**Kick-off: palletizing robot for carton lines**

Our packaging-line customers still stack cartons by hand and are losing people to back injuries. We will offer a four-axis palletizing robot arm on its own table pedestal, with a clamp that picks up a whole row of cartons.

**What it must do**
- Reach 3.15 m from the waist axis to the tool flange's axis. Carry 250 kg there, clamp included.
- Lift 120 kg of cartons at a time, in rows up to 1.1 m long, 340 to 400 mm wide and 250 to 330 mm tall.
- Keep the tool face level everywhere.
- Make 400 picks an hour with a quarter-turn swing, on two shifts.
- Serve pallets around it: at least 300° of swing.
- Neither the arm nor the cartons may fall if power fails.

**What it must fit**
- Tool flange to ISO 9409-1-200-6-M12, since customers own other grippers.
- The arm's mounting face is 1.0 m above the floor, as in our existing cells. The feet stay within 2.2 x 1.2 m and are anchored to concrete.
- Arm, clamp and pedestal together weigh no more than 2.6 t, for the customers' mezzanine floors.
- Plant air at 6 to 7 bar. The controls stand in a separate 400 V cabinet.
- Dry halls with cardboard dust, 5 to 40 °C.

**Business**
- 200 a year.
- Works cost: 38,000 euros complete, without the cabinet.
- We are machine builders with a general machine shop. Our mill is small for this work: long pieces have to be shifted along its table or finished in jigs. Fitters assemble by hand with one hall crane, so no joint may depend on special presses.

# The design

**What 3.15 m and 250 kg ask for**

The load decides nearly everything. At full stretch, 250 kg at 3.15 m gives 790 kg m about the waist. My estimate of the arm's own weight roughly doubles that, so about 15 kN m tries to tip the robot. Loaded, it weighs some 2,450 kg, and its feet reach 0.53 m from the centre on the short side: 2,450 × 9.81 × 0.53 = 12.7 kN m. It would tip if it stood loose, so the anchors are part of the structure.

At 400 picks an hour I have 9 s per cycle. I allow 1.6 s for each quarter turn, 3.6 s for four lifts and lowerings, and 1.6 s for the clamp. That makes 8.4 s.

**Where to put the motors**

An ordinary serial arm carries its elbow motor at the elbow. The motor and reducer I need weigh about 111 kg, which at 1.28 m adds 111 × 9.81 × 1.28 = 1.4 kN m to the shoulder. The shoulder has no such margin. So both arm motors sit on the shoulder axis, facing each other on the frame's two cheeks. One turns the 1,280 mm lower arm. The other turns a 450 mm crank, and a drive rod parallel to the lower arm works the tail of the 1,350 mm upper arm.

A wrist motor could keep the tool level, but it would cost a fifth drive. Two levelling rods and a link do it with bearings alone. They feed the wrist's moment back to the frame, and they serve the cost aim.

The arms may open to 160° and close to 20°. At 160° the shoulder-to-wrist distance is √(1.28² + 1.35² + 2 × 1.28 × 1.35 × cos 20°) = 2.59 m. With 0.30 m from waist to shoulder and 0.26 m from wrist to flange, the reach is 3.15 m.

**Torque, axis by axis**

Shoulder: leaning 85°, the arm and load ask for an estimated 7.5 kN m. A 5.5 kW servo gives 35 N m at stall, so through 201:1 at 85% it holds about 5.95 kN m. That is not enough. A counterweight worth 2.1 kN m at half a metre would weigh 430 kg and break the 2.6 t limit. I use a spring balancer beside the lower arm instead. Leaning draws its rod out and squeezes two nested springs to about 8 kN, at a lever of 0.26 m: 2.1 kN m. That leaves 5.4 kN m, and 5.5 kN m at the worst lean, about 75°, where the springs push less.

Elbow: load and wrist ask for (250 + 90) × 9.81 × 1.35 = 4.5 kN m. The upper arm's overhang adds to this, and the crank and drive rod behind the axis take some off. The same motor and reducer hold 5.95 kN m.

Waist: weight does not load it, but inertia does, about 4,500 kg m² stretched out. The reducer allows 12.2 kN m at peak, which is 2.7 rad/s² and reaches 95°/s in 0.6 s. The ratio is 35 in a hollow reducer times 110/22 in a gear pair, 175 in all, so the motor turns at 2,770 rpm. All three large motors are alike, which helps purchasing and spares.

Flange: a 2 kW motor through 81:1 gives 1,650 N m at peak, ample for about 40 kg m² of clamp and cartons.

All four reducers are bought cycloidal units with their own main bearings. The frame then needs only seats and screws, not large bearing fits.

**The drive rod's bad angle**

At either end of the arms' opening the rod pulls on the crank at only 20°, a lever of 0.45 × sin 20° = 0.154 m. Full motor peak there means 17.4 / 0.154 = 113 kN. The fluted iron rod buckles only above 400 kN. Its 50 mm pins are 42CrMo4 and see about 125 MPa in bending. But its bearings' static rating is only about 108 kN, so the controller must limit the elbow's peak torque near both ends, or the bearings must grow. Polyurethane buffers in the lower arm's back end this travel half a degree past the control limit.

Crank and lower arm share an axis, so one thin 260 mm ball bearing steadies them on each other. The reducers locate both. For that reason the frame's two reducer seats are finished in line in one holding.

**Iron, steel and our mill**

Base, frame, both arms, crank, drive rod, link and wrist are sand-cast ductile iron. At 200 a year patterns pay, and hollow arms with bosses come out in one piece. Weldments would need cutting, jigging and straightening every time. The pedestal is the opposite case: straight 177.8 mm box tube in S235, sawn and welded, with only the top plate milled afterwards.

The upper arm is longer than the mill's table. I therefore leave its boss faces as cast and open its bores in a jig. The pivot stubs seat in 90° cones sunk to the jig's stops, so a rough face moves no bearing. An M12 through each stub pulls it home against a keeper plate, which should spare the fitters a press.

The levelling rods are tube with cast steel eyes. Welding moves them, so the eyes are bored afterwards to the arms' own centres, and no adjusters are needed. All the rods run on sealed spherical roller bearings because of the dust. Elbow, link and wrist use taper rollers set by lock nuts.

**Holding cartons**

The clamp has one fixed plate and one sliding jaw, on slotted aluminium profiles. Two 50 mm cylinders pull the jaw in. At 6 bar they give 2 × 1,649 mm² × 0.6 = 1,980 N, and with friction of 0.8 on both rubber pads they hold 3,170 N, 2.7 times the cartons' weight. Fourteen fingers swing 37 mm under the row from the jaw's side as a second safeguard. Parked, their tips hang 60 mm below their shaft; closed, their upper sides lie 74 mm below it. The clamp takes the row with its underside midway, 67 mm down, so the tips stay clear of the conveyor and the fingers close once the row is lifted. That takes legs of 80 mm. With 50 mm the parked tips would hang 16 mm below a row that rests on the fingers, and these would get under it only where the conveyor's edge leaves their side free. Suction would depend on every carton's top. Bistable valves with check valves keep the grip when power goes, and every motor has a spring-applied brake.

**Cables through a turning waist**

The harness rises through a tube in the waist. Half a turn each way over 0.33 m is about 540° per metre, too much for a jacketed power cable, so the trunk is loose single cores and thin screened pairs. It then runs inside both arms and passes the elbow between the two stubs, where 65 mm is free. It ends at a socket and an air coupling on the wrist, and each gripper brings its own lead.

**Putting it together**

The pedestal comes first, then the waist unit with frame and base as one lift. Lower arm and crank are joined on the floor, hoisted between the cheeks, and the reducers pushed in from outside. Upper arm, drive rod, wrist, link, levelling rods and balancer follow, then the clamp. Each cable clamp in the arms is set by hand through a nearby opening. The side motors come off outward, and the three large reducers drain at couplings. The arm must be slung before a brake is released.

**Check against the brief**

- Reach 3.15 m: met.
- 250 kg: not shown yet. The shoulder's 5.5 kN m counts 240 kg, an estimated 120 kg of clamp and 120 kg of cartons. Another 10 kg adds 0.13 kN m, which leaves 5% on estimated masses; to be weighed. The elbow's sum still lacks the upper arm's overhang. An axis that needs more than 5.95 kN m must get a larger motor or, at the shoulder, stiffer springs. The tilt ratings of the waist and flange reducers are still to be confirmed.
- Cartons: met. The pads open to 461 mm and close to 301 mm, and there is 402 mm of height above the fingers. The switch that confirms the grip is set for rows 341 mm wide and has to be moved for others.
- Level tool: met by the linkage, whose rods are as long as the arms beside them, 1,280 and 1,350 mm.
- 400 picks an hour: to be tested. For two shifts, the life of reducers and bearings and the motors' heating must still be calculated.
- Swing: met, 360°.
- Power failure: brakes and valves are provided; to be tested.
- Flange and 1.0 m mounting height: met, with six M12 on a 200 mm circle, a 125 mm pilot, and seats 1,000 mm above the floor.
- Feet: met, 1.96 x 1.06 m. The connector box overhangs them by 0.2 m at the back. The foot plates have 22 mm holes, but the anchors and their pull on the concrete, braking included, have yet to be worked out.
- Mass: met by estimate, 2.33 t; to be weighed.
- Air: at rest the grip is met at 6 bar if friction is 0.8; dusty cardboard and the full-speed swing have to be tried. The switch that stops the cell is set to 5.5 bar, where the pads still hold 2.7 × 5.5 / 6 = 2.5 times the cartons' weight. Set at 6 bar, it would trip at any loss on plant air of 6 bar, and might not clear again. While the jaw moves, the hose loses some pressure, so the controller heeds the switch only while jaw and fingers stand still. The wait for pressure and the two short stops at which the fingers swing must together fit into the 0.6 s that the cycle leaves; to be tested.
- Dust and temperature, and fitting the stubs, drive pins and bearings without special presses: to be tested.
- Cost: not costed; castings, bought parts and hours must be added up against the 38,000 euros before release. Four motors instead of five, three of them alike, cast arms and a plain welded pedestal serve it.

Some weak spots stay open. The fold buffers are renewed after a full-speed blow. In their swing the fingers reach 105 mm below their shaft, which is 38 mm below the row. They therefore close only when it has been lifted 40 mm, and open again 40 mm above the pallet; over that height friction alone carries the row. The power-failure test must cover it, and if the row slips, the jaw needs larger cylinders. The bearing between crank and arm has 0.12 mm of radial room for 0.06 mm of expected run-out, so the crank's screws are tightened last, while that bearing centres the crank.

design.py (build123d, millimetres) builds the pieces and their assembly, and ends with product, the parts list, where each made piece names the folder of its shop programs. Its other words: bodies: what moves as one, the first standing still; joins: how the copies of a body hold; joints: a tree, each at 0 in the pose drawn; stops: copies that meet at the end of a range; loops: pins that close a linkage; couples: gears, screws, belts and cables; followers: pushed along until they touch; springs: their two ends; order: each copy with the way it comes from, and how far; show: about six seconds of the product at work; stands: false if it is held, hung or bolted down; mounted: what a wall, door or bench holds; pushed: stays until it is moved on; carries: the load of its use; yearly: how many are made in a year; spec: the ratings, loads, sizes and flows of such a product; drives: what moves each axis; tools: tool points with their payload; harnesses: wires and cables with their ends, holds and runs, cut to length. Part 1 of 6:

FILE: design.py
"""Four-axis palletizing robot (3.15 m reach, 250 kg) with a carton clamp, on a table pedestal.

Each link is drawn about its own pivot: x forward, y to the robot's left, z up.
"""
import math
from collections import namedtuple
from functools import cache

from build123d import *


# ---------------------------------------------------------------- places and machined features

STOCK = 4  # left on a casting where it is machined
LEAD = 0.8  # lead-in chamfer of bores and shaft ends
PRESS = 0.05  # a pressed shaft is so much larger than its bore
SEAT_FIT = 0.02  # and a bearing's seat, k5
HOUSING_FIT = 0.03  # a bore that holds a bearing by its grip is so much smaller, N6
SEAL_FIT = 0.3  # and the rubber rim of a seal or end cover, DIN 3760
LIP = 0.4  # a shaft seal's lip is so much smaller than its shaft
SLIP = 0.06  # a pilot is so much smaller than its bore
PITCH = {3: 0.5, 4: 0.7, 5: 0.8, 6: 1, 8: 1.25, 10: 1.5, 12: 1.75, 16: 2, 20: 2.5, 24: 3}  # ISO 261, coarse
CLEARANCE = {3: 3.4, 4: 4.5, 5: 5.5, 6: 6.6, 8: 9, 10: 11, 12: 13.5, 16: 17.5, 20: 22, 24: 26}  # ISO 273, medium
LOW, HIGH = (Align.CENTER, Align.CENTER, Align.MIN), (Align.CENTER, Align.CENTER, Align.MAX)

# A round face (depth 0) or bore: at is its mouth, with z out of the work; core is the opening before the cut.
Seat = namedtuple("Seat", "name at d depth core lead over", defaults=(0, 0, 0, STOCK))
# Like holes. tap: (thread, pitch, length); sink: counterbore (diameter, depth).
Holes = namedtuple("Holes", "name places d depth through tap sink ream", defaults=(True, None, None, False))


def up(x=0, y=0, z=0):
    return Pos(x, y, z)


def down(x=0, y=0, z=0):
    return Pos(x, y, z) * Rot(180, 0, 0)


def left(x=0, y=0, z=0):
    return Pos(x, y, z) * Rot(-90, 0, 0)


def right(x=0, y=0, z=0):
    return Pos(x, y, z) * Rot(90, 0, 0)


def fore(x=0, y=0, z=0):
    return Plane((x, y, z), (0, 1, 0), (1, 0, 0)).location


def aft(x=0, y=0, z=0):
    return Plane((x, y, z), (0, -1, 0), (-1, 0, 0)).location


def sides(x, half, z):
    """The same place on the left and on the right, both looking outward."""
    return [left(x, half, z), right(x, -half, z)]


def ring(at, circle, count, start=0):
    return [at * Rot(0, 0, start + 360 * k / count) * Pos(circle / 2, 0) for k in range(count)]


def row(pitch, count):
    return [(k - (count - 1) / 2) * pitch for k in range(count)]


def grid(at, x_pitch, y_pitch, x_count=2, y_count=2):
    return [at * Pos(x, y) for x in row(x_pitch, x_count) for y in row(y_pitch, y_count)]


def raised(places, by):
    return [at * Pos(0, 0, by) for at in places]


def clear(name, places, thread, depth, sink=None):
    return Holes(name, places, CLEARANCE[thread], depth, sink=sink)


def tapped(name, places, thread, length, through=False, pitch=None):
    pitch = pitch or PITCH[thread]
    return Holes(name, places, round(thread - pitch, 1), length if through else length + 3 * pitch, through, (thread, pitch, length))


def reamed(name, places, d, depth, through=True):
    return Holes(name, places, d, depth, through, ream=True)


PLUG = (10, 1, 8)  # blanking plug DIN 906: thread, pitch, length
SEAM = [(-4, -4), (1.2, -1.2), (1.2, 1.2), (-4, 4)]  # a fettled parting line: out of the skin, and across
MARK = (6, 3)  # a zero mark, wide and deep; the marks bring an axis within one turn of its motor


def plugged(name, places, wall):
    """A plug's thread, and a narrow way from it through the wall."""
    return [tapped(name, places, PLUG[0], PLUG[2] + 1, pitch=PLUG[1]), Holes("grease way", places, 4, wall)]


# ---------------------------------------------------------------- axes and pose

SHOULDER_X, SHOULDER_Z = 300, 814.5
LOWER_ARM, UPPER_ARM, CRANK = 1280, 1350, 450
FLANGE_X, FLANGE_DROP = 260, 247
REAR_X, REAR_Z, REAR_Y = -375, 140, -390  # rear levelling rod, from the shoulder and from the elbow
FRONT_X, FRONT_Z, FRONT_Y = 312, 320, -150  # front levelling rod, from the elbow and from the wrist pivot
BALANCER_LOW, BALANCER_HIGH, BALANCER_Y = 264, 1175, 290  # its pins, above the shoulder on frame and lower arm
POSE = {"waist": 7, "shoulder": 16, "elbow": 39, "flange": -7}
RANGE = {"waist": (-180, 180), "shoulder": (-42, 85), "elbow": (-20, 120), "flange": (-300, 300)}
FOLD, FOLD_GAP = 70, 0.5  # the controller's limit of elbow less shoulder, each way; so far past it the links meet their buffers

# ---------------------------------------------------------------- motors and reducers

# Flange face at z = 0, shaft toward -z. tip: the thread in the shaft's end.
# stack: heights of the front bearing, stator, rear wall, brake and resolver
Motor = namedtuple("Motor", "square length flange pilot circle screw shaft reach key tip bearing stator rotor stack")
MAIN_MOTOR = Motor(180, 270, 18, 114.3, 200, 12, 32, 58, 10, 8, (35, 72, 17), 156, 90, (8, 32, 183, 200, 242))
WRIST_MOTOR = Motor(130, 192, 12, 110, 145, 8, 22, 32, 6, 6, (25, 47, 12), 110, 62, (5, 22, 124, 136, 168))
MOTOR_PILOT, MOTOR_WALL, MOTOR_SHOULDER = 4, 5, 6
KEY_PLAY = 0.04  # DIN 6885: the shafts' keys are h9, the keyways of the reducers' input gears D10
TERMINAL_BOX = (24, 84, 66)  # stands out, wide, long
MOTOR_SOCKETS, SOCKET_PITCH, SOCKET_HEIGHT = {"brake": 14, "power": 26, "resolver": 14}, 30, 8  # in a row; each one's diameter
MOTOR_SEAM, MOTOR_LID, LID_SCREW = 1, 40, (9, 2.5)  # the joints of its housing, its rear cover, and that cover's screw heads

# Output face at z = 0, motor toward +z. stack: heights of case, first bearing, discs, second bearing,
# hold flange, its top, spur gears and their top. The insides are those of such reducers
Reducer = namedtuple("Reducer", "carrier race nose case flange seat top length circle count screw "
                                "out_circle out_count out_screw pilot bore cranks sun pins stack")
WAIST_REDUCER = Reducer(350, 18, 420, 448, 520, 107, 135, 150, 484, 24, 12, 290, 18, 16, 200, 126, 256, 170, 52,
                        (5, 20, 42, 92, 114, 120, 122, 136))
ARM_REDUCER = Reducer(264, 18, 326, 330, 395, 110, 141, 145, 365, 20, 12, 185, 18, 16, 120, 0, 160, 52, 40,
                      (10, 20, 42, 92, 114, 120, 122, 136))
WRIST_REDUCER = Reducer(146, 11, 186, 190, 226, 15, 56, 60, 206, 12, 8, 105, 8, 10, 60, 0, 88, 34, 40,
                        (3, 10, 20, 38, 48, 51, 52, 59))
REDUCER_PILOT = 8
# DIN 3760 AS: it keeps the waist's oil from the cables. It goes over the centre tube from the dry side, against a shoulder in the
# carrier's pilot, and the base keeps it in
TUBE_SEAL, TUBE_SEAL_Z = (115, 140, 12), 0.5 - REDUCER_PILOT
# The waist's oil leaves by the carrier, from under the discs and from under the lower main bearing; a hose takes it to the base's left side
DRAIN_PORT, DRAIN_BORE, DRAIN_NIPPLE = Holes("", [down(y=119)], 16, 14, False), 8, (19, 52, 68)  # the nipple: flats, hexagon's length, whole length
O_RING, O_GROOVE = 3, (4, 2.3)  # cord; groove, wide and deep

GEAR_MODULE, PINION_TEETH, WHEEL_TEETH, GEAR_FACE, BACKLASH = 3, 22, 110, 26, 0.15  # waist stage
GEAR_CENTRES = GEAR_MODULE * (PINION_TEETH + WHEEL_TEETH) / 2
# 61824 C3. Its outer ring turns under the load and is pressed into the wheel. Its inner ring slides on the centre tube, g6, and stays
# so far from the tube's shoulder that the 61828 alone sets the gears' height
WHEEL_BEARING, WHEEL_FLOAT = (120, 150, 16), 0.5
GEAR_BEARING, GEAR_SHOULDER, GEAR_BORE = (140, 175, 18), (150, 1.5), 122  # 61828: the centre gear stands on it, 2 clear of the tube
WHEEL_Z, WHEEL_PILOT, WHEEL_HUB, WHEEL_CIRCLE = 376, WHEEL_BEARING[1], 196, 176
WHEEL_WEB, WHEEL_RECESS, WHEEL_BEARING_Z, WHEEL_BORE = 21, 292, WHEEL_Z + 5, WHEEL_PILOT - HOUSING_FIT
WHEEL_HOLES = [clear("hub screws", ring(up(z=WHEEL_WEB), WHEEL_CIRCLE, 6), 8, WHEEL_WEB)]
PINION_FACE, PINION_HUB, PINION_WASHER, KEY_PROUD = 30, 50, (42, 8), 3
PINION_PROUD = 0.5  # past the shaft's end, so that its washer clamps it against the shoulder
PINION_LENGTH = MAIN_MOTOR.reach - MOTOR_SHOULDER + PINION_PROUD
PINION_Z = WHEEL_Z - (PINION_FACE - GEAR_FACE) / 2

# ---------------------------------------------------------------- pivots

Taper = namedtuple("Taper", "name bore outer width cup nut grams")  # ISO 355; nut: DIN 981, across and thick
ELBOW_BEARING = Taper("30212", 60, 110, 23.75, 19, (80, 11), 880)
LINK_BEARING = Taper("30210", 50, 90, 21.75, 17, (70, 11), 540)
WRIST_BEARING = Taper("30208", 40, 80, 19.75, 16, (58, 9), 420)
END_COVER = 6

# A rod's eye on its pin: z = 0 is the face of the boss that holds the pin. An M12 screw through the pin draws its collar onto
# that face with 50 kN. The collars would lift at 470 and 590 N m; twice the rods' forces at rest give 270 and 420 N m
Pivot = namedtuple("Pivot", "name bore outer width eye shank socket screw nut")
SMALL_PIVOT = Pivot("BS2-2206-2RS", 30, 62, 25, 88, 36, 22, 80, (45, 7))
LARGE_PIVOT = Pivot("BS2-2208-2RS", 40, 80, 28, 112, 46, 16, 70, (58, 9))
EYE_WIDTH, EYE_MIDDLE, EYE_REACH, EYE_SPIGOT = 46, 28, 80, (31, 12)
PIN_COLLAR, PIN_GRIP = (7, 4), 18  # wide and thick; the screw's grip in the casting
CAP_FLANGE, CAP_RECESS, CAP_CROWN, CAP_BUTTON = 5, 4, 8, 10
ROD_TUBE, ROD_WALL = 44.45, 6.35  # a levelling rod's eyes are bored after welding, to the centres of the arm beside it

DRIVE_BEARING = (50, 90, 28)  # BS2-2210-2RS
DRIVE_HEAD, DRIVE_PLAY = (70, 6), 0.3  # the heads of pin and spacer lie in countersinks of the fork, with this end play
DRIVE_EYE, DRIVE_WIDTH, FORK_GAP, FORK_HALF, DRIVE_SLEEVE = 124, 60, 68, 70, 60
FORK_FLOOR, FORK_CORE, FORK_RECESS = FORK_HALF - DRIVE_HEAD[1], DRIVE_SLEEVE - 2 * STOCK, 2
# Lofted rows: height, depth, width, corner.
DRIVE_ROD_ROWS = [(40, 74, 50, 12), (240, 78, 52, 13), (440, 88, 54, 13), (640, 94, 56, 13),
                  (840, 88, 54, 13), (1040, 78, 52, 13), (1240, 74, 50, 12)]
DRIVE_ROD_FRONT = 34  # from the line of its eyes: the edge that folds toward the lower arm is straight
DRIVE_ROD_FLUTE, FLUTE_X = (1000, 36, 14), -6  # long, wide, half the web
DRIVE_ROD_SEATS = [seat for z in (0, LOWER_ARM) for seat in (
    *(Seat("eye face", at, DRIVE_EYE + 6, core=DRIVE_BEARING[1] - 2 * STOCK) for at in sides(0, DRIVE_WIDTH / 2, z)),
    Seat("bearing bore", left(0, DRIVE_WIDTH / 2, z), DRIVE_BEARING[1], DRIVE_WIDTH + 1, DRIVE_BEARING[1] - 2 * STOCK, LEAD))]
TOOLING = 6.8  # holes that hold a casting on the mill's plate
DRIVE_ROD_HOLES = [Holes("tooling", [left(FLUTE_X, DRIVE_ROD_FLUTE[2], z) for z in (170, 260, 1020, 1110)], TOOLING, 2 * DRIVE_ROD_FLUTE[2])]


def pin_seats(at, pivot, boss, through=0):
    """through: the thickness of a boss that the thread passes."""
    return [Seat("pin boss", at, boss + 6), Seat("pin bore", at, pivot.shank, pivot.socket, 0, LEAD),
            tapped("pin screw", raised([at], -pivot.socket), 12, through - pivot.socket if through else PIN_GRIP + 3, bool(through))]


def eye_cuts(pivot):
    top, land = up(z=EYE_WIDTH / 2), pivot.outer - 8
    return [Seat("cap face", top, pivot.eye + 6, core=land - 6), Seat("back face", down(z=-EYE_WIDTH / 2), pivot.eye + 6, core=land - 6),
            Seat("shoulder bore", top, land, EYE_WIDTH + 1, land - 6),
            Seat("bearing bore", top, pivot.outer, (EYE_WIDTH + pivot.width) / 2, land, LEAD),
            tapped("cap screws", cap_screws(pivot, top), 5, 10)]


def cap_screws(pivot, at):
    return ring(at, (pivot.outer + pivot.eye) / 2 - 1, 3, 60)


# ---------------------------------------------------------------- pedestal

PEDESTAL_X, PEDESTAL_Y = 940, 1840
PEDESTAL_HEIGHT = 1000
TUBE, TUBE_WALL, TUBE_CORNER = 177.8, 6.35, 14
TOP_PLATE, TOP_SKIM = (860, 780, 38.1), 2  # the seats of the base's pads are milled so deep after welding
TOP_LOW = TOP_SKIM - TOP_PLATE[2]
TOP_EDGE = 1  # the chamfer on its flame-cut rim
GUIDE, GUIDE_DEPTH = 36, 12  # two guide sleeves round foundation bolts locate the base
FOOT_PLATE, ANCHOR_PITCH, ANCHOR_HOLE = (300, 300, 19.05), 240, 22
GUSSET, GUSSET_THICK, GUSSET_NOSE = 165, 12.7, 15
BEARER_Y = 280  # two tubes under the base's pads
LEG_X, LEG_Y = (PEDESTAL_X - TUBE) / 2, (PEDESTAL_Y - TUBE) / 2
BEAM_Z, STRETCHER_Z = TOP_LOW - TUBE / 2, -870
LEG_LENGTH = PEDESTAL_HEIGHT + TOP_LOW - TUBE - FOOT_PLATE[2]
CROSS_TUBE = PEDESTAL_X - 2 * TUBE

# ---------------------------------------------------------------- cable clamps

CLAMP_BLOCK, CLAMP_PITCH, CLAMP_THREAD = (30, 62, 48), 46, 16  # along the cable, wide, high; its two M6
CLAMP_GRIP, CLAMP_RECESS = 38, 18  # in the arms: from the clamp to the screws' heads, and the cored recess for each
BUNDLES = {"trunk": 26, "arm": 18, "jaw": 17.5}
HOLDER, HOLDER_BORE, HOLDER_AXIS, HOLDER_FLOOR = (24, 27), 22.5, 24, 5  # for conduit NW 17: along it, wide


def clamp_screws(at, through):
    return [at * down(0, y, -through) for y in row(CLAMP_PITCH, 2)]


# ---------------------------------------------------------------- base

BASE_CIRCLE, BASE_PAIR = 800, 15
BASE_PAD, BASE_GAP, BASE_FOOT, BASE_TOP, BASE_ROOF, BASE_WALL = 56, 6, 80, 165, 120, 20
BASE_PLAN = [(-445, -372, 0), (292, -372, 130), (388, -258, 130), (412, 0, 1500), (388, 258, 130), (292, 372, 130), (-445, 372, 0)]
BASE_CONE = [(0, 60, 0), (362, 60, 0), (362, 80, 0), (232, 130, 20), (222, BASE_TOP + STOCK, 0), (0, BASE_TOP + STOCK, 0)]
BASE_VAULT = [(0, -10, 0), (345, -10, 0), (338, 56, 20), (200, 104, 20), (190, BASE_ROOF, 8), (0, BASE_ROOF, 0)]
BASE_THROAT, TUNNEL_WIDTH, TUNNEL_TOP = 128, 126, 104
SKIRT_RELIEF = (420, 10)  # between the front feet: wide and high
BOX_REAR, BOX_FRONT, BOX_WIDTH, BOX_TOP, BOX_WALL = -726, -440, 740, 198, 14
BOX_X, BOX_FLOOR = (BOX_REAR + BOX_FRONT) / 2, BASE_GAP + BOX_WALL
TUNNEL_HEIGHT, TUNNEL_CORNER = TUNNEL_TOP - BOX_FLOOR - 2, 14
TUNNEL_Z = TUNNEL_TOP - TUNNEL_HEIGHT / 2
FOAM, FOAM_OVER, FOAM_SLIT = 10, 2, 0.5  # the slit seal that closes the tunnel round the trunk
LIFTING_EAR = [(-450, 70, 0), (-365, 70, 0), (-385, 192, 34), (-450, 192, 0)]
HATCH, PANEL, PANEL_Z, COVER_LAP = (210, 620), (420, 116), 100, 24  # openings in the box's top and back
COVER_SHEET, GASKET, GASKET_GAP = 3.04, 3, 2.5
BOX_THREAD = 8  # blind, so that no screw passes a gasket by
HATCH_AT, PANEL_AT = up(BOX_X, 0, BOX_TOP), aft(BOX_REAR, 0, PANEL_Z)
HATCH_SCREWS = grid(up(), HATCH[0] + COVER_LAP, (HATCH[1] + COVER_LAP) / 4, 2, 5)
PANEL_SCREWS = grid(up(), (PANEL[0] + COVER_LAP) / 3, PANEL[1] + COVER_LAP, 4, 2)
POWER_CUTOUT, POWER_SCREWS = (112, 35), (130, 32)  # heavy-duty bulkhead housing, size 24 B
ROUND_SOCKET, AIR_THREAD, BULKHEAD = 25, 20, 16  # threads of the round sockets, the air bulkheads and the buttons
AIR_HOSE, AIR_BORE = 10, 7  # 7.3 m of it leave the clamp 6.4 of 7 bar while the jaw opens at full speed
POWER_AT, SIGNAL_AT, USER_AT, AIR_AT = up(0, -28), up(150, 10), up(-20, 28), up(25, 28)
BUTTON_PLACES, BUTTON_DEPTH = grid(up(-135, 32), 32, 0, 4, 1), (26, 33)  # brake release: to its back, and to its tabs
BOARD, BOARD_HOLES, BOARD_THICK, STANDOFF = (130, 100), (120, 90), 1.6, 12
CELL_AT, CELL_PEGS, CELL_PEG = (-40, -36), [(2.75, 6), (49.2, -6)], 2.6  # the cell holder on the measurement board
BOARD_PLACES = [up(BOX_X, y, BOX_FLOOR) for y in (-230, 230)]
STANDOFFS = [at for board in BOARD_PLACES for at in grid(board, *BOARD_HOLES)]
BASE_CLAMP, BONDED_SEAL = up(-500, 0, BOX_FLOOR), (6.7, 11, 1)
# Each protective conductor has a screw of its own in the box's floor, and the connector plate a stud
EARTHED = ("plate", "motor 1", "motor 2", "frame", "motor 3", "motor 4", "socket")
BASE_EARTHS, PLATE_EARTH, EARTH_WASHER = grid(up(-650, 0, BOX_FLOOR), 0, 40, 1, len(EARTHED)), up(105, -20), (6.4, 11, 0.7)
EARTH_NUT, EARTH_LUG = 5.2, 1  # thick: one nut fixes the stud, a second clamps the lug on it
# The waist's stop: a pin hangs in a pocket of the frame, and a lug of the base tips it over until it lies against the pocket's
# sides
STOP_ANGLE, STOP_RADIUS, STOP_Z, STOP_TILT = 50, 326, 318, 19
STOP_BAR, STOP_ENDS, STOP_PLAY, STOP_DOWEL = (50.8, 31.75), (-184, 42), 2, (16, 70)  # wide and thick; its ends, from its dowel
STOP_BOSS, STOP_SHEET, STOP_LUG = (140, 84, 84), 9.53, (100, 36, 170)  # wide, high, deep; the lug: long, thick, its top
STOP_AT = Rot(0, 0, STOP_ANGLE) * fore(STOP_RADIUS, 0, STOP_Z)
STOP_FACE, STOP_FLOOR = (STOP_AT * up(z=side * (STOP_BAR[1] / 2 + STOP_PLAY)) for side in (1, -1))
STOP_SCREWS = grid(up(), 108, 0, 2, 1)
STOP_SHIM = (16.1, 22, 1.8)  # DIN 988, on both sides of the pin; picked to suit the cast pocket
BOLT_RECESS, BOLT_RECESS_AT = (140, 190, 60), up(410, 0, BASE_FOOT + 30)  # the flat round each pair of bolts
GAUGE_PAD, GAUGE_PAD_AT = (130, 110, 36), up(330, 0, BASE_FOOT)  # for the calibration gauge
BASE_CORNERS = (45, 135, 225, 315)
BASE_BOLTS = [Rot(0, 0, corner + turn) * up(BASE_CIRCLE / 2) for corner in BASE_CORNERS for turn in row(BASE_PAIR, 2)]
GUIDES = [BASE_BOLTS[0], BASE_BOLTS[3]]
BASE_PADS = [at * down() for at in BASE_BOLTS]
BASE_SINK = (42, STOCK)
DRAIN_OUTLET = left(0, BASE_PLAN[-1][1], 34)
CARRIER_BOLTS = ring(down(z=BASE_ROOF), WAIST_REDUCER.out_circle, WAIST_REDUCER.out_count)
BASE_SEATS = [*(Seat("foot pad", at, BASE_PAD + 6) for at in BASE_PADS),
              *(Seat("guide sleeve", at * down(), GUIDE, GUIDE_DEPTH + 2, 0, LEAD) for at in GUIDES),
              Seat("reducer face", up(z=BASE_TOP), 456, core=BASE_THROAT),
              Seat("reducer pilot", up(z=BASE_TOP), WAIST_REDUCER.pilot, REDUCER_PILOT + 2, BASE_THROAT, LEAD)]
BASE_HOLES = [Holes("tooling", [up(x, y, BASE_FOOT) for x in (-340, -170, 170) for y in (-330, 330)], TOOLING, BASE_WALL + 4),
              clear("foundation bolts", raised(BASE_BOLTS, BASE_FOOT), 24, BASE_FOOT, BASE_SINK),
              clear("carrier bolts", CARRIER_BOLTS, 16, BASE_TOP - BASE_ROOF, (28, STOCK)),
              tapped("hatch screws", [HATCH_AT * at for at in HATCH_SCREWS], 6, BOX_THREAD),
              tapped("panel screws", [PANEL_AT * at for at in PANEL_SCREWS], 6, BOX_THREAD),
              tapped("standoffs", STANDOFFS, 3, 8), tapped("earth screws", BASE_EARTHS, 6, BOX_THREAD),
              clear("drain nipple", [up(z=BASE_ROOF) * at for at in DRAIN_PORT.places], 24, BASE_TOP - BASE_ROOF),
              tapped("drain outlet", [DRAIN_OUTLET], 16, BOX_WALL, True, 1.5),
              clear("cable clamp", clamp_screws(BASE_CLAMP, BOX_WALL), 6, BOX_WALL),
              Holes("lifting eyes", sides(-412, BOX_WIDTH / 2 - 2, 160), 24, 22)]

# ---------------------------------------------------------------- turning frame

RIM, RIM_LOW, RIM_SEAT, RIM_HOLE_Z, RIM_STEP = 554, BASE_TOP + WAIST_REDUCER.seat, BASE_TOP + WAIST_REDUCER.top, 312, 15
FRAME_LOW, FRAME_FLOOR, DECK_TOP, DECK_WALL = 372, 440, 426, 12
DECK_PLAN = [(-410, -305, 50), (-40, -305, 30), (40, -240, 0), (40, 240, 0), (-40, 305, 30), (-410, 305, 50)]
FLOOR_PLAN = [(-90, -60, 60), (70, -300, 0), (440, -300, 0), (490, -215, 40), (490, 215, 40), (440, 300, 0), (70, 300, 0), (-90, 60, 60)]
GEAR_ROOM = [(0, 260, 0), (266, 260, 0), (266, RIM_SEAT - STOCK, 0), (220, RIM_SEAT - STOCK, 0), (218, 370, 30), (182, 408, 10), (0, 408, 0)]
CHEEK_IN, CHEEK_OUT, CHEEK_ROUND = 220, 330, 40
RIGHT_CHEEK = [(70, FRAME_LOW, 0), (482, FRAME_LOW, 0), (575, 690, 300), (575, 1080, 264), (150, 1080, 300),
               (-138, 1008, 52), (-138, 905, 48), (45, 800, 120), (45, 560, 300)]
LEFT_CHEEK = [(70, FRAME_LOW, 0), (482, FRAME_LOW, 0), (575, 690, 300), (575, 1066, 250), (45, 1066, 245), (45, 560, 300)]
CHEEK_POCKET, CHEEK_SKIN = [(100, 452, 25), (450, 452, 25), (522, 722, 10), (400, 594, 90), (200, 594, 90), (76, 722, 10), (74, 560, 100)], 26
HORN_POCKET = [(-108, 984, 22), (-108, 924, 22), (48, 834, 10), (80, 960, 100), (160, 1052, 8)]
CHEEK_HOLLOW = [(200, 44, 0), (476, 44, 12), (476, 112, 12), (420, 112, 10), (420, 76, 8), (200, 76, 0)]  # cored round the reducer
FLOOR_WEB, FLOOR_WEB_X = [(110, 430, 0), (235, 430, 0), (235, 640, 0), (186, 600, 30), (186, 440, 55), (110, 440, 0)], (455, 488)
CHEEK_DIMPLE = (58, 56, 30, 850)  # wide, high, deep, height
BALANCER_LUG = [(195, 1020, 0), (405, 1020, 0), (300, 1152, 48)]
BALANCER_ROOM = [(60, 1030, 0), (345, 1030, 200), (620, 985, 0), (620, 1200, 0), (60, 1200, 0)]
LUG_THICK, PIN_BOSS = 30, 66
CABLE_HOLE = (350, 508, 110, 50)  # x, z, long, high
OUTPUT_Y = 190  # the arm reducers' output faces
# The arm at rest on a buffer, 25 kN, presses it with 11 MPa; a crash at speed crushes it, and it is renewed.
BUFFER, BUFFER_BACK, BUFFER_PITCH = (32, 76, 40), 6, 44  # wide, long, thick; its steel strip; its two M6
BUFFER_RADIUS, BUFFER_Y, BUFFER_LUG = 212, 200, (60, 84)
LUG_ANGLE = {"shoulder": 25, "elbow": -10}
LEDGE, LEDGE_IN, LEDGE_WIDTH = [(0, 169, 0), (64, 160, 0), (64, 220, 0), (0, 253, 0)], 184, 50  # from its face, and from the axis
LEDGE_FACE = BUFFER_LUG[0] / 2 + BUFFER[2] + 2  # from the middle of the lug, at the end of its range
REDUCER_PLACES = sides(SHOULDER_X, OUTPUT_Y, SHOULDER_Z)
CHEEK_FACES = sides(SHOULDER_X, CHEEK_OUT, SHOULDER_Z)
WAIST_MOTOR_ANGLE = 124
WAIST_MOTOR_AT = Rot(0, 0, WAIST_MOTOR_ANGLE) * up(GEAR_CENTRES, 0, PINION_Z + MAIN_MOTOR.reach) * Rot(0, 0, -WAIST_MOTOR_ANGLE)
MOTOR_PAD, PINION_ROOM = 244, 90
CENTRE_TUBE, CENTRE_BORE, CENTRE_COLLAR, CENTRE_LOW = 124, 101.6, (132, 8), 142
CENTRE_NECK = WHEEL_BEARING[0] - 2
SEAL_LEAD, SEAL_LAND = (5.5, 10), 40  # the tube's end: so much smaller and so long, 15 degrees; hardened and ground so far up
CENTRE_AT = up(z=FRAME_FLOOR)
TUBE_GROMMET = (88, CENTRE_BORE, 110)  # in both mouths, where the trunk twists: bore, hole, flange
REAR_PIN_LOW = right(SHOULDER_X + REAR_X, REAR_Y + EYE_MIDDLE, SHOULDER_Z + REAR_Z)
BALANCER_PIN_LOW = left(SHOULDER_X, BALANCER_Y - EYE_MIDDLE, SHOULDER_Z + BALANCER_LOW)
BRACKET_SHEET = 4.76
TRUNK_BRACKET_AT = up(92, 46, FRAME_FLOOR) * Rot(0, 0, 90)
TRUNK_BRACKET_PATH, TRUNK_BRACKET_WIDTH = [(60, 0), (0, 0), (0, 160)], 84
TRUNK_BRACKET_SCREWS = grid(up(42), 0, 50, 1, 2)
TRUNK_CLAMP = aft(0, 12, 135) * Rot(0, 0, 52)  # on the bracket
FRAME_EARTH = up(190, -70, FRAME_FLOOR)
WAIST_PLUGS = [up(-120, -140, DECK_TOP), up(-185, -20, DECK_TOP)]  # one to fill the oil, one to vent and dip it
RIM_HOLES = [Rot(0, 0, turn) * fore(RIM / 2 + STOCK, 0, RIM_HOLE_Z) for turn in row(RIM_STEP, 10) if turn < STOP_ANGLE - RIM_STEP]
DECK_PAD, DECK_PADS = (270, 48, 34), sides(-275, DECK_PLAN[-1][1] + 10, 396)  # for the fork-lift pockets: long, high, thick
DECK_HOLES = [at for pad in DECK_PADS for at in grid(pad, 190, 0, 2, 1)]
COVER, COVER_RELIEF = 410, 3  # the gear cover's rim, and how deep the cheek is cut back under it
FRAME_SEATS = [Seat("reducer face", down(z=RIM_SEAT), WAIST_REDUCER.flange + 4, core=440),
               Seat("reducer pilot", down(z=RIM_SEAT), WAIST_REDUCER.case, 17, 436, LEAD),
               Seat("tube face", CENTRE_AT, 152, core=CENTRE_TUBE - 2 * STOCK),
               Seat("tube bore", CENTRE_AT, CENTRE_TUBE, 34, CENTRE_TUBE - 2 * STOCK, LEAD),
               Seat("motor face", WAIST_MOTOR_AT, MOTOR_PAD + 4, core=PINION_ROOM, over=FRAME_FLOOR - WAIST_MOTOR_AT.position.Z),
               Seat("motor pilot", WAIST_MOTOR_AT, MAIN_MOTOR.pilot, MOTOR_PILOT + 2, PINION_ROOM, LEAD),
               *(seat for face, at in zip(CHEEK_FACES, raised(REDUCER_PLACES, ARM_REDUCER.seat)) for seat in (
                   Seat("cover relief", face * up(z=-COVER_RELIEF), COVER + 6, core=ARM_REDUCER.flange - 6, over=COVER_RELIEF),
                   Seat("flange recess", face, ARM_REDUCER.flange + 2, CHEEK_OUT - OUTPUT_Y - ARM_REDUCER.seat, ARM_REDUCER.case - 2 * STOCK, over=0),
                   Seat("reducer bore", at, ARM_REDUCER.case, 36, ARM_REDUCER.case - 2 * STOCK, LEAD, over=0))),
               *pin_seats(REAR_PIN_LOW, SMALL_PIVOT, PIN_BOSS),
               *pin_seats(BALANCER_PIN_LOW, SMALL_PIVOT, PIN_BOSS, BALANCER_PIN_LOW.position.Y - CHEEK_IN)]
FRAME_HOLES = [Holes("tooling", [up(x, y, DECK_TOP) for x in (-360, -310, -260) for y in (-250, 250)], TOOLING, DECK_WALL),
               Holes("tooling", [up(x, y, FRAME_FLOOR) for x in (340, 380, 420) for y in (-90, 90)], TOOLING, 30),
               Holes("tooling", [at for x in (140, 185, 230) for z in (490, 550) for at in sides(x, CHEEK_OUT, z)], TOOLING, CHEEK_SKIN),
               tapped("case screws", ring(down(z=RIM_SEAT), WAIST_REDUCER.circle, WAIST_REDUCER.count), 12, 25),
               *(tapped("cover screws", ring(at, ARM_REDUCER.circle, ARM_REDUCER.count), 12, 24) for at in raised(REDUCER_PLACES, ARM_REDUCER.seat)),
               tapped("motor screws", ring(WAIST_MOTOR_AT, MAIN_MOTOR.circle, 4, 45), 12, 15),
               tapped("optional stops", RIM_HOLES, 12, 16), tapped("earth screw", [FRAME_EARTH], 6, BOX_THREAD),
               tapped("stop bracket", [STOP_FACE * at for at in STOP_SCREWS], 10, 20), reamed("stop dowel", [STOP_FLOOR], STOP_DOWEL[0], 26, False),
               tapped("lifting pockets", DECK_HOLES, 12, 22),
               tapped("cable bracket", [TRUNK_BRACKET_AT * at for at in TRUNK_BRACKET_SCREWS], 8, 14),
               tapped("oil plugs", WAIST_PLUGS, 16, 34, True, 1.5)]

# Turned outlines are (diameter, height) in turn. The gear cover lies on the reducer's flange.
COVER_RIM, COVER_STEP, COVER_HEIGHT = 20, 34, 54
COVER_OUTSIDE = [(COVER, 0), (COVER, COVER_RIM - 3), (COVER - 6, COVER_RIM), (342, COVER_RIM), (332, COVER_STEP), (276, COVER_STEP), (246, COVER_HEIGHT)]
COVER_INSIDE = [(ARM_REDUCER.case + 2 * LEAD, 0), (ARM_REDUCER.case, LEAD), (ARM_REDUCER.case, 8), (MAIN_MOTOR.pilot, 8),
                (MAIN_MOTOR.pilot, COVER_HEIGHT - LEAD), (MAIN_MOTOR.pilot + 2 * LEAD, COVER_HEIGHT)]
COVER_SCREWS = ring(up(z=COVER_RIM), ARM_REDUCER.circle, ARM_REDUCER.count)
COVER_DRAIN, COVER_FILL = ring(up(z=COVER_STEP), 304, 2)
COVER_HOLES = [clear("cover screws", COVER_SCREWS, 12, COVER_RIM),
               tapped("motor screws", ring(up(z=COVER_HEIGHT), MAIN_MOTOR.circle, 4, 45), 12, 20),
               tapped("oil plugs", [COVER_DRAIN, COVER_FILL], 16, COVER_STEP - 8, True, 1.5)]

# ---------------------------------------------------------------- lower arm and crank

# Lofted rows: height, rear, front, right, left, and how far the front ridge stands beyond the flat sides.
LOWER_ROWS = [(-20, -122, 146, -100, 174, 24), (120, -92, 146, -100, 176, 30), (260, -79, 144, -98, 178, 36),
              (400, -78, 140, -96, 178, 38), (540, -78, 136, -96, 174, 38), (680, -78, 132, -96, 166, 38),
              (820, -78, 126, -100, 160, 36), (960, -78, 118, -126, 158, 30), (1100, -78, 106, -152, 154, 22),
              (1200, -80, 94, -153, 153, 16), (1280, -80, 84, -152, 152, 12)]
LOWER_BACK = 4  # its crown: the drive rod folds toward it
# Two bays in the arm's back hold a pair of buffers each. The ears of the crank meet the lower pair when the arms fold, those of the upper
# arm's tail the upper pair when they stretch. The castings stay clear for 5 degrees past the limit: 34 mm, in which a pair takes up
# 1.4 kJ with 130 kN, as much as the loaded arm has at full speed. After such a blow the pair is renewed
FOLD_BUFFER, FOLD_BUFFER_PITCH = (36, 100, 70), 76
BAY, BAY_FLOOR, BAY_REACH = (2 * FORK_HALF + 20, 132), 16, 430  # wide and high; its floor; from the pivot
BAY_X = round(DRIVE_EYE / 2 + FOLD_BUFFER[2] - CRANK * math.cos(math.radians(FOLD + FOLD_GAP)))
BAYS = [aft(BAY_X, 0, z) for z in (BAY_REACH, LOWER_ARM - BAY_REACH)]
FOLD_BUFFERS = [at for bay in BAYS for at in grid(bay, FORK_HALF + FORK_GAP / 2, 0, 2, 1)]
LOWER_WALL, LOWER_CORNER, CROTCH, CROTCH_ROUND = 13, 26, 1135, 40
FOOT_CUP, FOOT_ROOM, CUP_Y, CUP_FLOOR = 304, 250, 85, 150
FOOT_RING, RING_Y = 370, (-115, -50)
# The reducers' own bearings locate arm and crank. One 61852 with clearance C4 steadies them on each other; its outer ring floats
# along a G7 seat between two lip seals. The frame's two reducer seats are finished in line in one set-up, and so are pilot, face and
# bearing seat of arm and of crank. The crank's hub screws are tightened last, while the bearing centres it within its pilots' play:
# 0.06 of run-out is then left, for 0.12 of radial room
CRANK_BEARING, CRANK_FLOAT = (260, 320, 28), 1.5
COLLAR_SEAL, SPIGOT_SEAL = (280, 320, 16), (260, 300, 16)
CRANK_BEARING_Y = RING_Y[0] + COLLAR_SEAL[2] + CRANK_FLOAT
RING_SHOULDER = CRANK_BEARING_Y + CRANK_BEARING[2] + CRANK_FLOAT
SPIGOT_SEAL_Y, RING_CORE = RING_SHOULDER + 1, SPIGOT_SEAL[1] - 2 * STOCK
RING_PLUG = Rot(0, 135, 0) * up(0, CRANK_BEARING_Y, FOOT_RING / 2)
FRONT_ARCH, REAR_ARCH = 55, 250
EAR, EAR_IN, EAR_SHOULDER, EAR_OUT, EAR_PAD = 172, 100, 114, 160, 134
ELBOW_SEAL = (70, 90, 10)
BALANCER_PIN_HIGH = left(0, BALANCER_Y - EYE_MIDDLE, BALANCER_HIGH)
LOWER_CLAMPS = [bay * down(z=-CLAMP_GRIP) * Rot(0, 0, -90) for bay in BAYS]
HUB_SCREWS = ring(right(y=CUP_FLOOR), ARM_REDUCER.out_circle, ARM_REDUCER.out_count)
HUB_CORE = ARM_REDUCER.pilot - 20
LOWER_SEATS = [Seat("hub face", left(y=OUTPUT_Y), FOOT_CUP + 6, core=HUB_CORE),
               Seat("hub pilot", left(y=OUTPUT_Y), ARM_REDUCER.pilot, REDUCER_PILOT + 2, HUB_CORE, LEAD),
               Seat("ring face", right(y=RING_Y[0]), FOOT_RING + 6, core=RING_CORE),
               Seat("inner seal", right(y=RING_Y[0]), SPIGOT_SEAL[1], RING_Y[1] - RING_Y[0] + 1, RING_CORE),
               Seat("crank bearing", right(y=RING_Y[0]), CRANK_BEARING[1] + 2 * SEAT_FIT, RING_SHOULDER - RING_Y[0], SPIGOT_SEAL[1], LEAD),
               *(seat for at in sides(0, EAR_OUT, LOWER_ARM) for seat in (
                   Seat("ear face", at, EAR_PAD + 4, core=ELBOW_SEAL[1] - 2 * STOCK),
                   Seat("seal bore", at, ELBOW_SEAL[1], EAR_OUT - EAR_IN + 1, ELBOW_SEAL[1] - 2 * STOCK),
                   Seat("elbow bearing", at, ELBOW_BEARING.outer, EAR_OUT - EAR_SHOULDER, ELBOW_SEAL[1], LEAD))),
               *pin_seats(BALANCER_PIN_HIGH, SMALL_PIVOT, PIN_BOSS)]
LOWER_HOLES = [Holes("tooling", [at for z, _, _, near, far, _ in [*LOWER_ROWS[2:6:3], LOWER_ROWS[-2]] for x in (-44, 60)
                                 for at in (left(x, far + 2, z), right(x, near - 2, z))], TOOLING, 58),
               clear("hub screws", HUB_SCREWS, 16, OUTPUT_Y - CUP_FLOOR, (28, STOCK)),
               *plugged("grease plug", [RING_PLUG], (FOOT_RING - CRANK_BEARING[1]) / 2),
               tapped("fold buffers", [screw for at in FOLD_BUFFERS for screw in grid(at, 0, FOLD_BUFFER_PITCH, 1, 2)], 6, BAY_FLOOR, True),
               *(clear("cable clamp", clamp_screws(at, CLAMP_GRIP), 6, CLAMP_GRIP) for at in LOWER_CLAMPS)]


def buffer_places(axis, side):
    lug = Rot(0, LUG_ANGLE[axis], 0)
    return [lug * fore(BUFFER_LUG[0] / 2, side * BUFFER_Y, BUFFER_RADIUS), lug * aft(-BUFFER_LUG[0] / 2, side * BUFFER_Y, BUFFER_RADIUS)]


def buffer_holes(axis, side):
    return tapped("buffers", [screw for at in buffer_places(axis, side) for screw in grid(at, 0, BUFFER_PITCH, 1, 2)], 6, 14)


LOWER_HOLES.append(buffer_holes("shoulder", 1))

CRANK_WEB_Y = (-180, -122)
CRANK_WEB = [(-40, 172, 0), (-385, 30, 40), (-385, -86, 40), (-40, -172, 0)]
CRANK_FORK_SIDE = [(-450, 32, 0), (-200, -55, 20), (-200, -120, 20), (-400, -84, 100), (-485, -40, 0)]
CRANK_FORK_PLAN = [(-520, 66, 0), (-520, -66, 0), (-400, -66, 40), (-360, -160, 0), (-190, -160, 0), (-190, -110, 0), (-310, 66, 60)]
CRANK_POCKET = [(-348, -22, 14), (-232, -74, 14), (-232, -170, 14), (-348, -170, 14)]
CRANK_CORE = (up(-330, -5, -110), 64, 80, 148)  # under the fork's bridge
CRANK_ROOM, CRANK_COLLAR, COLLAR_LENGTH = 226, COLLAR_SEAL[0], 20
CRANK_SCREWS = ring(left(y=-CUP_FLOOR), ARM_REDUCER.out_circle, ARM_REDUCER.out_count)
CRANK_SPIGOT, CRANK_SPIGOT_AT = CRANK_BEARING[0] + 2 * SEAT_FIT, left(y=SPIGOT_SEAL_Y + SPIGOT_SEAL[2])
SPIGOT_LENGTH = CRANK_SPIGOT_AT.position.Y - CRANK_BEARING_Y
CRANK_SEATS = [Seat("hub face", right(y=-OUTPUT_Y), FOOT_CUP + 6, core=HUB_CORE),
               Seat("hub pilot", right(y=-OUTPUT_Y), ARM_REDUCER.pilot, OUTPUT_Y - CUP_FLOOR + 1, HUB_CORE, LEAD),
               *(Seat("pin recess", at, DRIVE_HEAD[0] + 1, FORK_RECESS, FORK_CORE, over=0) for at in sides(-CRANK, FORK_HALF, 0)),
               *(Seat("rod pin", at, DRIVE_SLEEVE, FORK_HALF - FORK_GAP / 2, FORK_CORE, DRIVE_HEAD[1] - FORK_RECESS)
                 for at in sides(-CRANK, FORK_HALF - FORK_RECESS, 0))]
CRANK_HOLES = [Holes("tooling", [right(x, CRANK_WEB_Y[0], z) for x, z in ((166, 0), (118, -118), (0, -166), (-60, 155), (-180, 70), (-250, 45))], TOOLING, CRANK_WEB_Y[1] - CRANK_WEB_Y[0]),
               clear("hub screws", CRANK_SCREWS, 16, OUTPUT_Y - CUP_FLOOR, (28, STOCK)), buffer_holes("elbow", -1)]

# ---------------------------------------------------------------- upper arm and link

# Lofted stations: x, z, slope, depth, width, and how far the ridges stand beyond the flat sides.
UPPER_ROWS = [(-440, 8, 42, 114, 110, 10), (-335, 103, 42, 148, 152, 16), (-232, 193, 39, 182, 182, 22),
              (-128, 252, 17, 202, 194, 28), (-10, 261, -5, 196, 196, 30), (150, 237, -9, 184, 196, 30),
              (380, 202, -9, 173, 192, 30), (640, 162, -9, 161, 184, 30), (900, 120, -9, 146, 170, 27),
              (1150, 72, -10, 125, 156, 22), (1366, 26, -11, 108, 136, 16)]
UPPER_WALL, UPPER_CORNER = 10, 20
LUG_SIDE = [(-190, 190, 0), (-62, -72, 68), (40, -72, 68), (150, 60, 200), (340, 150, 0), (340, 190, 0)]
LUG_IN, LUG_OUT, LUG_FACE, LUG_BOSS = 45, 80, 92, 120
TIP_BOSS, TIP_IN, TIP_FACE = 104, 42, 74
WINDOWS = [(104, 246, 236, 64), (562, 182, 240, 58)]  # x, z, long, high
WINDOW_SLOPE, WINDOW_ROUND = -9, 20
HAND_HOLE, HAND_HOLE_X = (160, 66), -30  # in the left side, across from the tip's cable clamp, which goes in by it
BELLY_SLOT = [(-110, 60, 0), (330, 60, 0), (330, 190, 0), (-110, 230, 0)]
TIP_MOUTH, TIP_WALL, GROMMET = fore(1296, 0, 34), 14, (58, 68, 80)  # where the cables leave the arm; bore, hole, flange
TIP_SLOT = [(1296, -90, 0), (1460, -90, 0), (1460, 120, 0), (1345, 120, 0), (1314, 76, 0), (1296, 76, 0)]
TAIL_SLOT = [(-560, -90, 0), (-236, -90, 0), (-396, 74, 50), (-560, 74, 0)]
STUB_SHANK, WRIST_SHANK, WRIST_SEAL = 50, 45, (55, 72, 8)
UPPER_CLAMPS = [up(370, -30, 203) * Rot(0, 9, 0) * left(), up(1152, -24, 72) * Rot(0, 10, 0) * left()]
# The bosses' faces stay as cast. Stubs and pin seat in 90 degree cones, which are sunk to the jig's stops: a face that lies
# 3 off moves no bearing. x, inside, face, bore, depth of the cone
UPPER_BOSSES = {"elbow": (0, LUG_IN, LUG_FACE, STUB_SHANK, 8), "wrist": (UPPER_ARM, TIP_IN, TIP_FACE, WRIST_SHANK, 5),
                "tail": (-CRANK, FORK_GAP / 2, FORK_HALF, DRIVE_SLEEVE, DRIVE_HEAD[1])}
UPPER_SEATS = [Seat(f"{name} bore", at, bore, face - inner + 1, bore - 2 * STOCK, cone)
               for name, (x, inner, face, bore, cone) in UPPER_BOSSES.items() for at in sides(x, face, 0)]
UPPER_HOLES = [clear("cable clamp", clamp_screws(at, CLAMP_GRIP), 6, CLAMP_GRIP) for at in UPPER_CLAMPS]
STUB_END, STUB_NECK, STUB_SHORT = 152, 57, 3  # the neck is the least shoulder that a 30210 asks; a stub ends so far short of its keeper
KEEPER, KEEPER_FLATS, KEEPER_THICK = 68, 55, 12.7  # a screw through each stub draws this against the boss's inside
LINK_SEAL = (STUB_NECK, LINK_BEARING.outer, 10)

LINK_HUB, LINK_Y, LINK_CUPS = 126, (166, 335), (199, 292)  # the hub's ends and the backs of its bearing cups, to the right
LINK_MIDDLE, LINK_SKEW, LINK_WEB, LINK_RIB = -268, 10.5, 26, 48
LINK_SIDE = [(-30, -55, 0), (55, -30, 0), (350, 290, 0), (279, 358, 0), (120, 285, 250), (-290, 322, 130), (-415, 160, 0), (-385, 105, 0), (-200, 80, 250)]
LINK_WINDOW = [(-160, 220, 14), (-35, 220, 14), (-35, 268, 14), (-160, 268, 14)]
LINK_RIB_SIDE = [(0, 0, 0), (52, -32, 0), (354, 288, 0), (315, 322, 0)]
LINK_BOSS, LINK_BOSS_LENGTH, REAR_BOSS_LENGTH = 110, 56, 48
LINK_PLUG = Rot(0, 70, 0) * up(0, 17 - LINK_Y[1], LINK_HUB / 2)
REAR_PIN_HIGH = right(REAR_X, REAR_Y + EYE_MIDDLE, REAR_Z)
FRONT_PIN_HIGH = left(FRONT_X, FRONT_Y - EYE_MIDDLE, FRONT_Z)
LINK_ENDS, LINK_CORE = [left(y=-LINK_Y[0]), right(y=-LINK_Y[1])], 78
LINK_SEATS = [*(seat for at, end, cup in zip(LINK_ENDS, LINK_Y, LINK_CUPS) for seat in (
                  Seat("hub face", at, LINK_HUB + 6, core=LINK_CORE), Seat("link bearing", at, LINK_BEARING.outer, abs(end - cup), LINK_CORE, LEAD))),
              *pin_seats(REAR_PIN_HIGH, SMALL_PIVOT, SMALL_PIVOT.eye, REAR_BOSS_LENGTH), *pin_seats(FRONT_PIN_HIGH, LARGE_PIVOT, LINK_BOSS)]
LINK_HOLES = [Holes("tooling", [right(x, LINK_MIDDLE - 16 + x * math.tan(math.radians(LINK_SKEW)), z) for x, z in ((-290, 150), (-90, 90), (20, 200), (130, 245))],
                    TOOLING, 32),
              *plugged("grease plug", [LINK_PLUG], (LINK_HUB - LINK_BEARING.outer) / 2)]

# ---------------------------------------------------------------- balancer, from its upper pin down

CAN, CAN_WALL, CAN_TOP, CAN_BOTTOM = 165.1, 6.35, -72, -669
CAN_THREAD, GLAND_FLANGE, GLAND_DEPTH = (156, 2), 8, 20
PISTON_ROD, PISTON_ROD_LENGTH, PISTON, ROD_BUSH = 69.85, 710, 18, (70, 75, 25)
# Gland and piston centre the outer spring on a step, which is the inner one's seat, and the inner one on a spigot.
# Together 26.5 N/mm; at full lean 8 kN, and 640 and 670 MPa in the wires
SPRING_STEP, SPRING_PLAY, GLAND_SPIGOT, PISTON_SPIGOT = 10, 1, 15, 45
Spring = namedtuple("Spring", "outside wire coils free step")
SPRINGS = {"Outer spring": Spring(148, 15, 12, 560, 0), "Inner spring": Spring(102, 10, 16, 540, SPRING_STEP)}
OUTER_GUIDE, INNER_GUIDE = (spring.outside - 2 * spring.wire - SPRING_PLAY for spring in SPRINGS.values())
HEAD_SPIGOT, HEAD_RIM, HEAD_CROWN, JACK_CIRCLE = 4, 14, 22, 124

# ---------------------------------------------------------------- wrist

WRIST_PLATE_Y, WRIST_EAR, WRIST_EAR_Y, WRIST_SHOULDER = (88, 118), 108, (78, 130), 90
WRIST_RIGHT = [(-30, -38, 0), (112, -136, 30), (322, -136, 0), (362, 315, 0), (264, 342, 0), (122, 22, 28), (15, 46, 0)]
WRIST_LEFT = [(-30, -38, 0), (112, -136, 30), (280, -136, 0), (280, -106, 0), (165, -100, 40), (34, 36, 0)]
WRIST_PANEL = [(150, -100, 16), (296, -100, 16), (324, 195, 30), (272, 254, 16), (150, -10, 40)]
WRIST_BRIDGE = (130, -121, 80, 30)  # x, z, long, high
WRIST_OUTPUT_Z, WRIST_COVER_RIM, WRIST_COVER_HEIGHT, WRIST_BORE = -200, 10, 38, 174
WRIST_PLUGS = ring(up(z=WRIST_COVER_HEIGHT), 152, 2)  # in the cover, before and behind the motor

WRIST_SEAT_Z = WRIST_OUTPUT_Z + WRIST_REDUCER.top + WRIST_COVER_RIM
WRIST_BOWL = [(WRIST_BORE / 2 - STOCK, WRIST_SEAT_Z - STOCK, 0), (116, WRIST_SEAT_Z - STOCK, 0), (118, -131, 8), (132, -122, 8), (132, -104, 6), (WRIST_BORE / 2 - STOCK, -104, 0)]
FRONT_PIN_LOW = right(FRONT_X, FRONT_Y + EYE_MIDDLE, FRONT_Z)
POST, POST_HEIGHT, POST_THREAD = 25.4, 133, (16, 2, -22, -4)
POST_AT = up(360, -109, FRONT_Z + 64)  # post and conduit pass between the upper arm and the front rod
POST_TOP, HOLDER_TURN = up(z=POST_HEIGHT - 12) * Rot(0, 41, 0), -6
POST_LUG = [(330, 200, 0), (350, 200, 0), (376, 300, 60), (376, POST_AT.position.Z, 0), (330, POST_AT.position.Z, 0)]
LEVER_BACK = Vector(WRIST_RIGHT[4][0] - WRIST_RIGHT[5][0], 0, WRIST_RIGHT[4][1] - WRIST_RIGHT[5][1])
LOW_HOLDER = up(WRIST_RIGHT[5][0], -sum(WRIST_PLATE_Y) / 2, WRIST_RIGHT[5][1]) * Rot(0, -LEVER_BACK.get_angle(Vector(1, 0, 0)), 0) * up(205)
# A groove in the lever keeps the clamp's hose and cable clear of the arm
HOSE_GROOVE, GROOVE_DEPTH = [(140, 10, 8), (168, 10, 8), (168, 170, 0), (110, 170, 0), (110, 58, 0), (140, 46, 8)], 16
WRIST_CLAMP, WRIST_GRIP = up(104, 48, -102), 34
# The arm's own harness ends at a bracket on the bridge, in a socket and a push-in bulkhead; each tool brings its own lead
USER_BRACKET_AT = up(145, -85, WRIST_CLAMP.position.Z) * Rot(0, 0, 90)
USER_FOOT, USER_HEIGHT, USER_SHELF, USER_WIDTH = 62, 76, 40, 86
USER_BRACKET_SCREWS, USER_PAD = grid(up(52, 24), 0, 20, 1, 2), (up(30, 18, -WRIST_GRIP / 2), 74, 54, WRIST_GRIP)
USER_THREAD, USER_DEPTH = 16, 12  # of the M12 socket's body
USER_SOCKET, AIR_OUTLET = up(23, 4, USER_HEIGHT), up(23, -26, USER_HEIGHT)
GUARD_AT, GUARD = down(128, 0, WRIST_BRIDGE[1] - WRIST_BRIDGE[3] / 2), [(12, -80, 6), (12, 80, 6), (-90, 80, 30), (-90, -80, 30)]
GUARD_SCREWS = clamp_screws(WRIST_CLAMP, WRIST_GRIP) + [USER_BRACKET_AT * at * down(z=-WRIST_GRIP) for at in USER_BRACKET_SCREWS]
EAR_PLUGS = [Rot(0, -10, 0) * up(0, side * (WRIST_EAR_Y[1] - 14), WRIST_EAR / 2) for side in (1, -1)]
POINTER, POINTER_AT = (50, 10, 76), up(FLANGE_X, -128, -146)  # the tab that carries the flange's zero mark
WRIST_SEATS = [Seat("reducer face", down(FLANGE_X, 0, WRIST_SEAT_Z), 244, core=WRIST_BORE - 2 * STOCK),
               Seat("cover bore", down(FLANGE_X, 0, WRIST_SEAT_Z), WRIST_BORE, 32, WRIST_BORE - 2 * STOCK, LEAD),
               *(seat for at in sides(0, WRIST_EAR_Y[1], 0) for seat in (
                   Seat("ear face", at, WRIST_EAR + 6, core=WRIST_SEAL[1] - 2 * STOCK),
                   Seat("seal bore", at, WRIST_SEAL[1], WRIST_EAR_Y[1] - WRIST_EAR_Y[0] + 1, WRIST_SEAL[1] - 2 * STOCK),
                   Seat("wrist bearing", at, WRIST_BEARING.outer, WRIST_EAR_Y[1] - WRIST_SHOULDER, WRIST_SEAL[1], LEAD))),
               *pin_seats(FRONT_PIN_LOW, LARGE_PIVOT, LARGE_PIVOT.eye, -FRONT_PIN_LOW.position.Y - WRIST_PLATE_Y[0])]
WRIST_HOLES = [Holes("tooling", [right(x, -WRIST_PLATE_Y[1], z)
                                 for x, z in ((184, -75), (275, -75), (184, -25), (280, 60), (265, 185), (295, 185))], TOOLING, 30),
               Holes("tooling", [down(146, y, GUARD_AT.position.Z) for y in (-80, 80)], TOOLING, WRIST_GRIP),
               clear("guard screws", GUARD_SCREWS, 6, WRIST_GRIP),
               tapped("grease plugs", EAR_PLUGS, PLUG[0], (WRIST_EAR - WRIST_BEARING.outer) / 2, True, PLUG[1]),
               tapped("reducer screws", ring(down(FLANGE_X, 0, WRIST_SEAT_Z), WRIST_REDUCER.circle, WRIST_REDUCER.count), 8, 18),
               Holes("post", [POST_AT], 16.5, 6, False), tapped("post", raised([POST_AT], -6), 16, 20), tapped("conduit holder", [LOW_HOLDER], 6, 14)]

DISC, DISC_THICK = 250, FLANGE_DROP + WRIST_OUTPUT_Z
TOOL_CIRCLE, TOOL_PILOT, TOOL_RECESS, TOOL_DOWEL = 200, 125, 19, 12  # ISO 9409-1-200-6-M12
DISC_SCREWS = ring(down(z=TOOL_RECESS), WRIST_REDUCER.out_circle, WRIST_REDUCER.out_count)
DOWEL_AT = ring(up(), TOOL_CIRCLE, 1, 30)[0]
DISC_HOLES = [clear("carrier screws", DISC_SCREWS, 10, DISC_THICK - TOOL_RECESS), Holes("zero mark", [right(0, -DISC / 2, 20)], *MARK, False),
              tapped("tool screws", ring(down(), TOOL_CIRCLE, 6), 12, 24), reamed("dowel", [DOWEL_AT * down()], TOOL_DOWEL, 16, False)]

# ---------------------------------------------------------------- carton clamp, from the tool face

PROFILE, SLOT_PITCH, SLOT_MOUTH, SLOT_LIP, SLOT_WIDTH, SLOT_DEPTH, PROFILE_PORT = (80, 40), 40, 8.2, 4.3, 20, 12.3, 6.8
LONG_BEAM, LONG_Y, LONG_TOP = 1250, 164, -118
CROSS_X, CROSS_END = 460, -360
CROSS_TOP, FIXED_Y = LONG_TOP - PROFILE[1], LONG_Y + PROFILE[0] / 2
CROSS_BEAM, CROSS_LOW = FIXED_Y - CROSS_END, CROSS_TOP - PROFILE[1]
END_CAP = 4
CORNER_BRACKET, CORNER_SCREWS = (40, 5), [fore(z=-SLOT_PITCH / 2), down(SLOT_PITCH / 2)]  # leg and wall; on the cross beam and on the long beam
WASHER, BEAM_WASHER = (8.4, 16, 1.6), (8.4, 21, 4)  # ISO 7089; DIN 7349, which bridges the hollow of the profile
HEAD_PLATE = (300, 2 * FIXED_Y, 19.05)
ADAPTER_FLANGE, ADAPTER_NECK, ADAPTER_BORE, ADAPTER_CIRCLE, ADAPTER_PILOT = 20, 160, 100, 130, 6
ADAPTER_HEIGHT = -LONG_TOP - HEAD_PLATE[2]
TOOL_SCREWS = ring(down(z=-ADAPTER_FLANGE), TOOL_CIRCLE, 6)
DOWEL_PLAY = 0.1  # the pilot centres the adapter; the dowel is tight in the disc, and only clocks it
ADAPTER_HOLES = [clear("tool screws", ring(up(), TOOL_CIRCLE, 6), 12, ADAPTER_FLANGE), reamed("dowel", [DOWEL_AT], TOOL_DOWEL + DOWEL_PLAY, ADAPTER_FLANGE),
                 tapped("neck screws", ring(down(z=-ADAPTER_HEIGHT), ADAPTER_CIRCLE, 6), 10, 24)]
HEAD_SCREWS = [at for side in (-1, 1) for at in grid(up(0, side * LONG_Y), 250, SLOT_PITCH)]
BEAM_SCREW_X = [side * CROSS_X + x for side in (-1, 1) for x in row(SLOT_PITCH, 2)]

PLATE_LENGTH, PERFORATION, PERFORATION_PITCH = 1260, 40, 105
FIXED_THICK, FIXED_TOP, FIXED_LOW, FIXED_ROWS, FIXED_ROW_STEP, FIXED_ROW_LOW = 12.7, -114, -694, 9, 52, -648
FIXED_SLOT_SCREWS = [(x, LONG_TOP - PROFILE[1] / 2) for x in row(230, 6)]
FIXED_END_SCREWS = [(x, CROSS_TOP - PROFILE[1] / 2) for x in BEAM_SCREW_X]
FIXED_PAD_TOP, FIXED_PAD_EDGE = -284, 5  # its rubber facing

# Squeeze cylinders: ISO 15552, bore 50.
SQUEEZE_X, SQUEEZE_Z, SQUEEZE_STROKE = 315, -240, 160
SQUEEZE_BORE, SQUEEZE_SQUARE, SQUEEZE_BODY, SQUEEZE_CAP, SQUEEZE_SCREWS, SQUEEZE_ROD, SQUEEZE_NOSE = 50, 65, 266, 34, 46.5, 20, 37
SQUEEZE_PLACES = [right(side * SQUEEZE_X, FIXED_Y, SQUEEZE_Z) * Rot(0, 0, 90 + 90 * side) for side in (-1, 1)]
SQUEEZE_PORTS = [fore(SQUEEZE_SQUARE / 2, 0, z) for z in (SQUEEZE_CAP / 2, SQUEEZE_BODY - SQUEEZE_CAP / 2)]
FITTING = (13, 22)  # push-in throttle: across, long
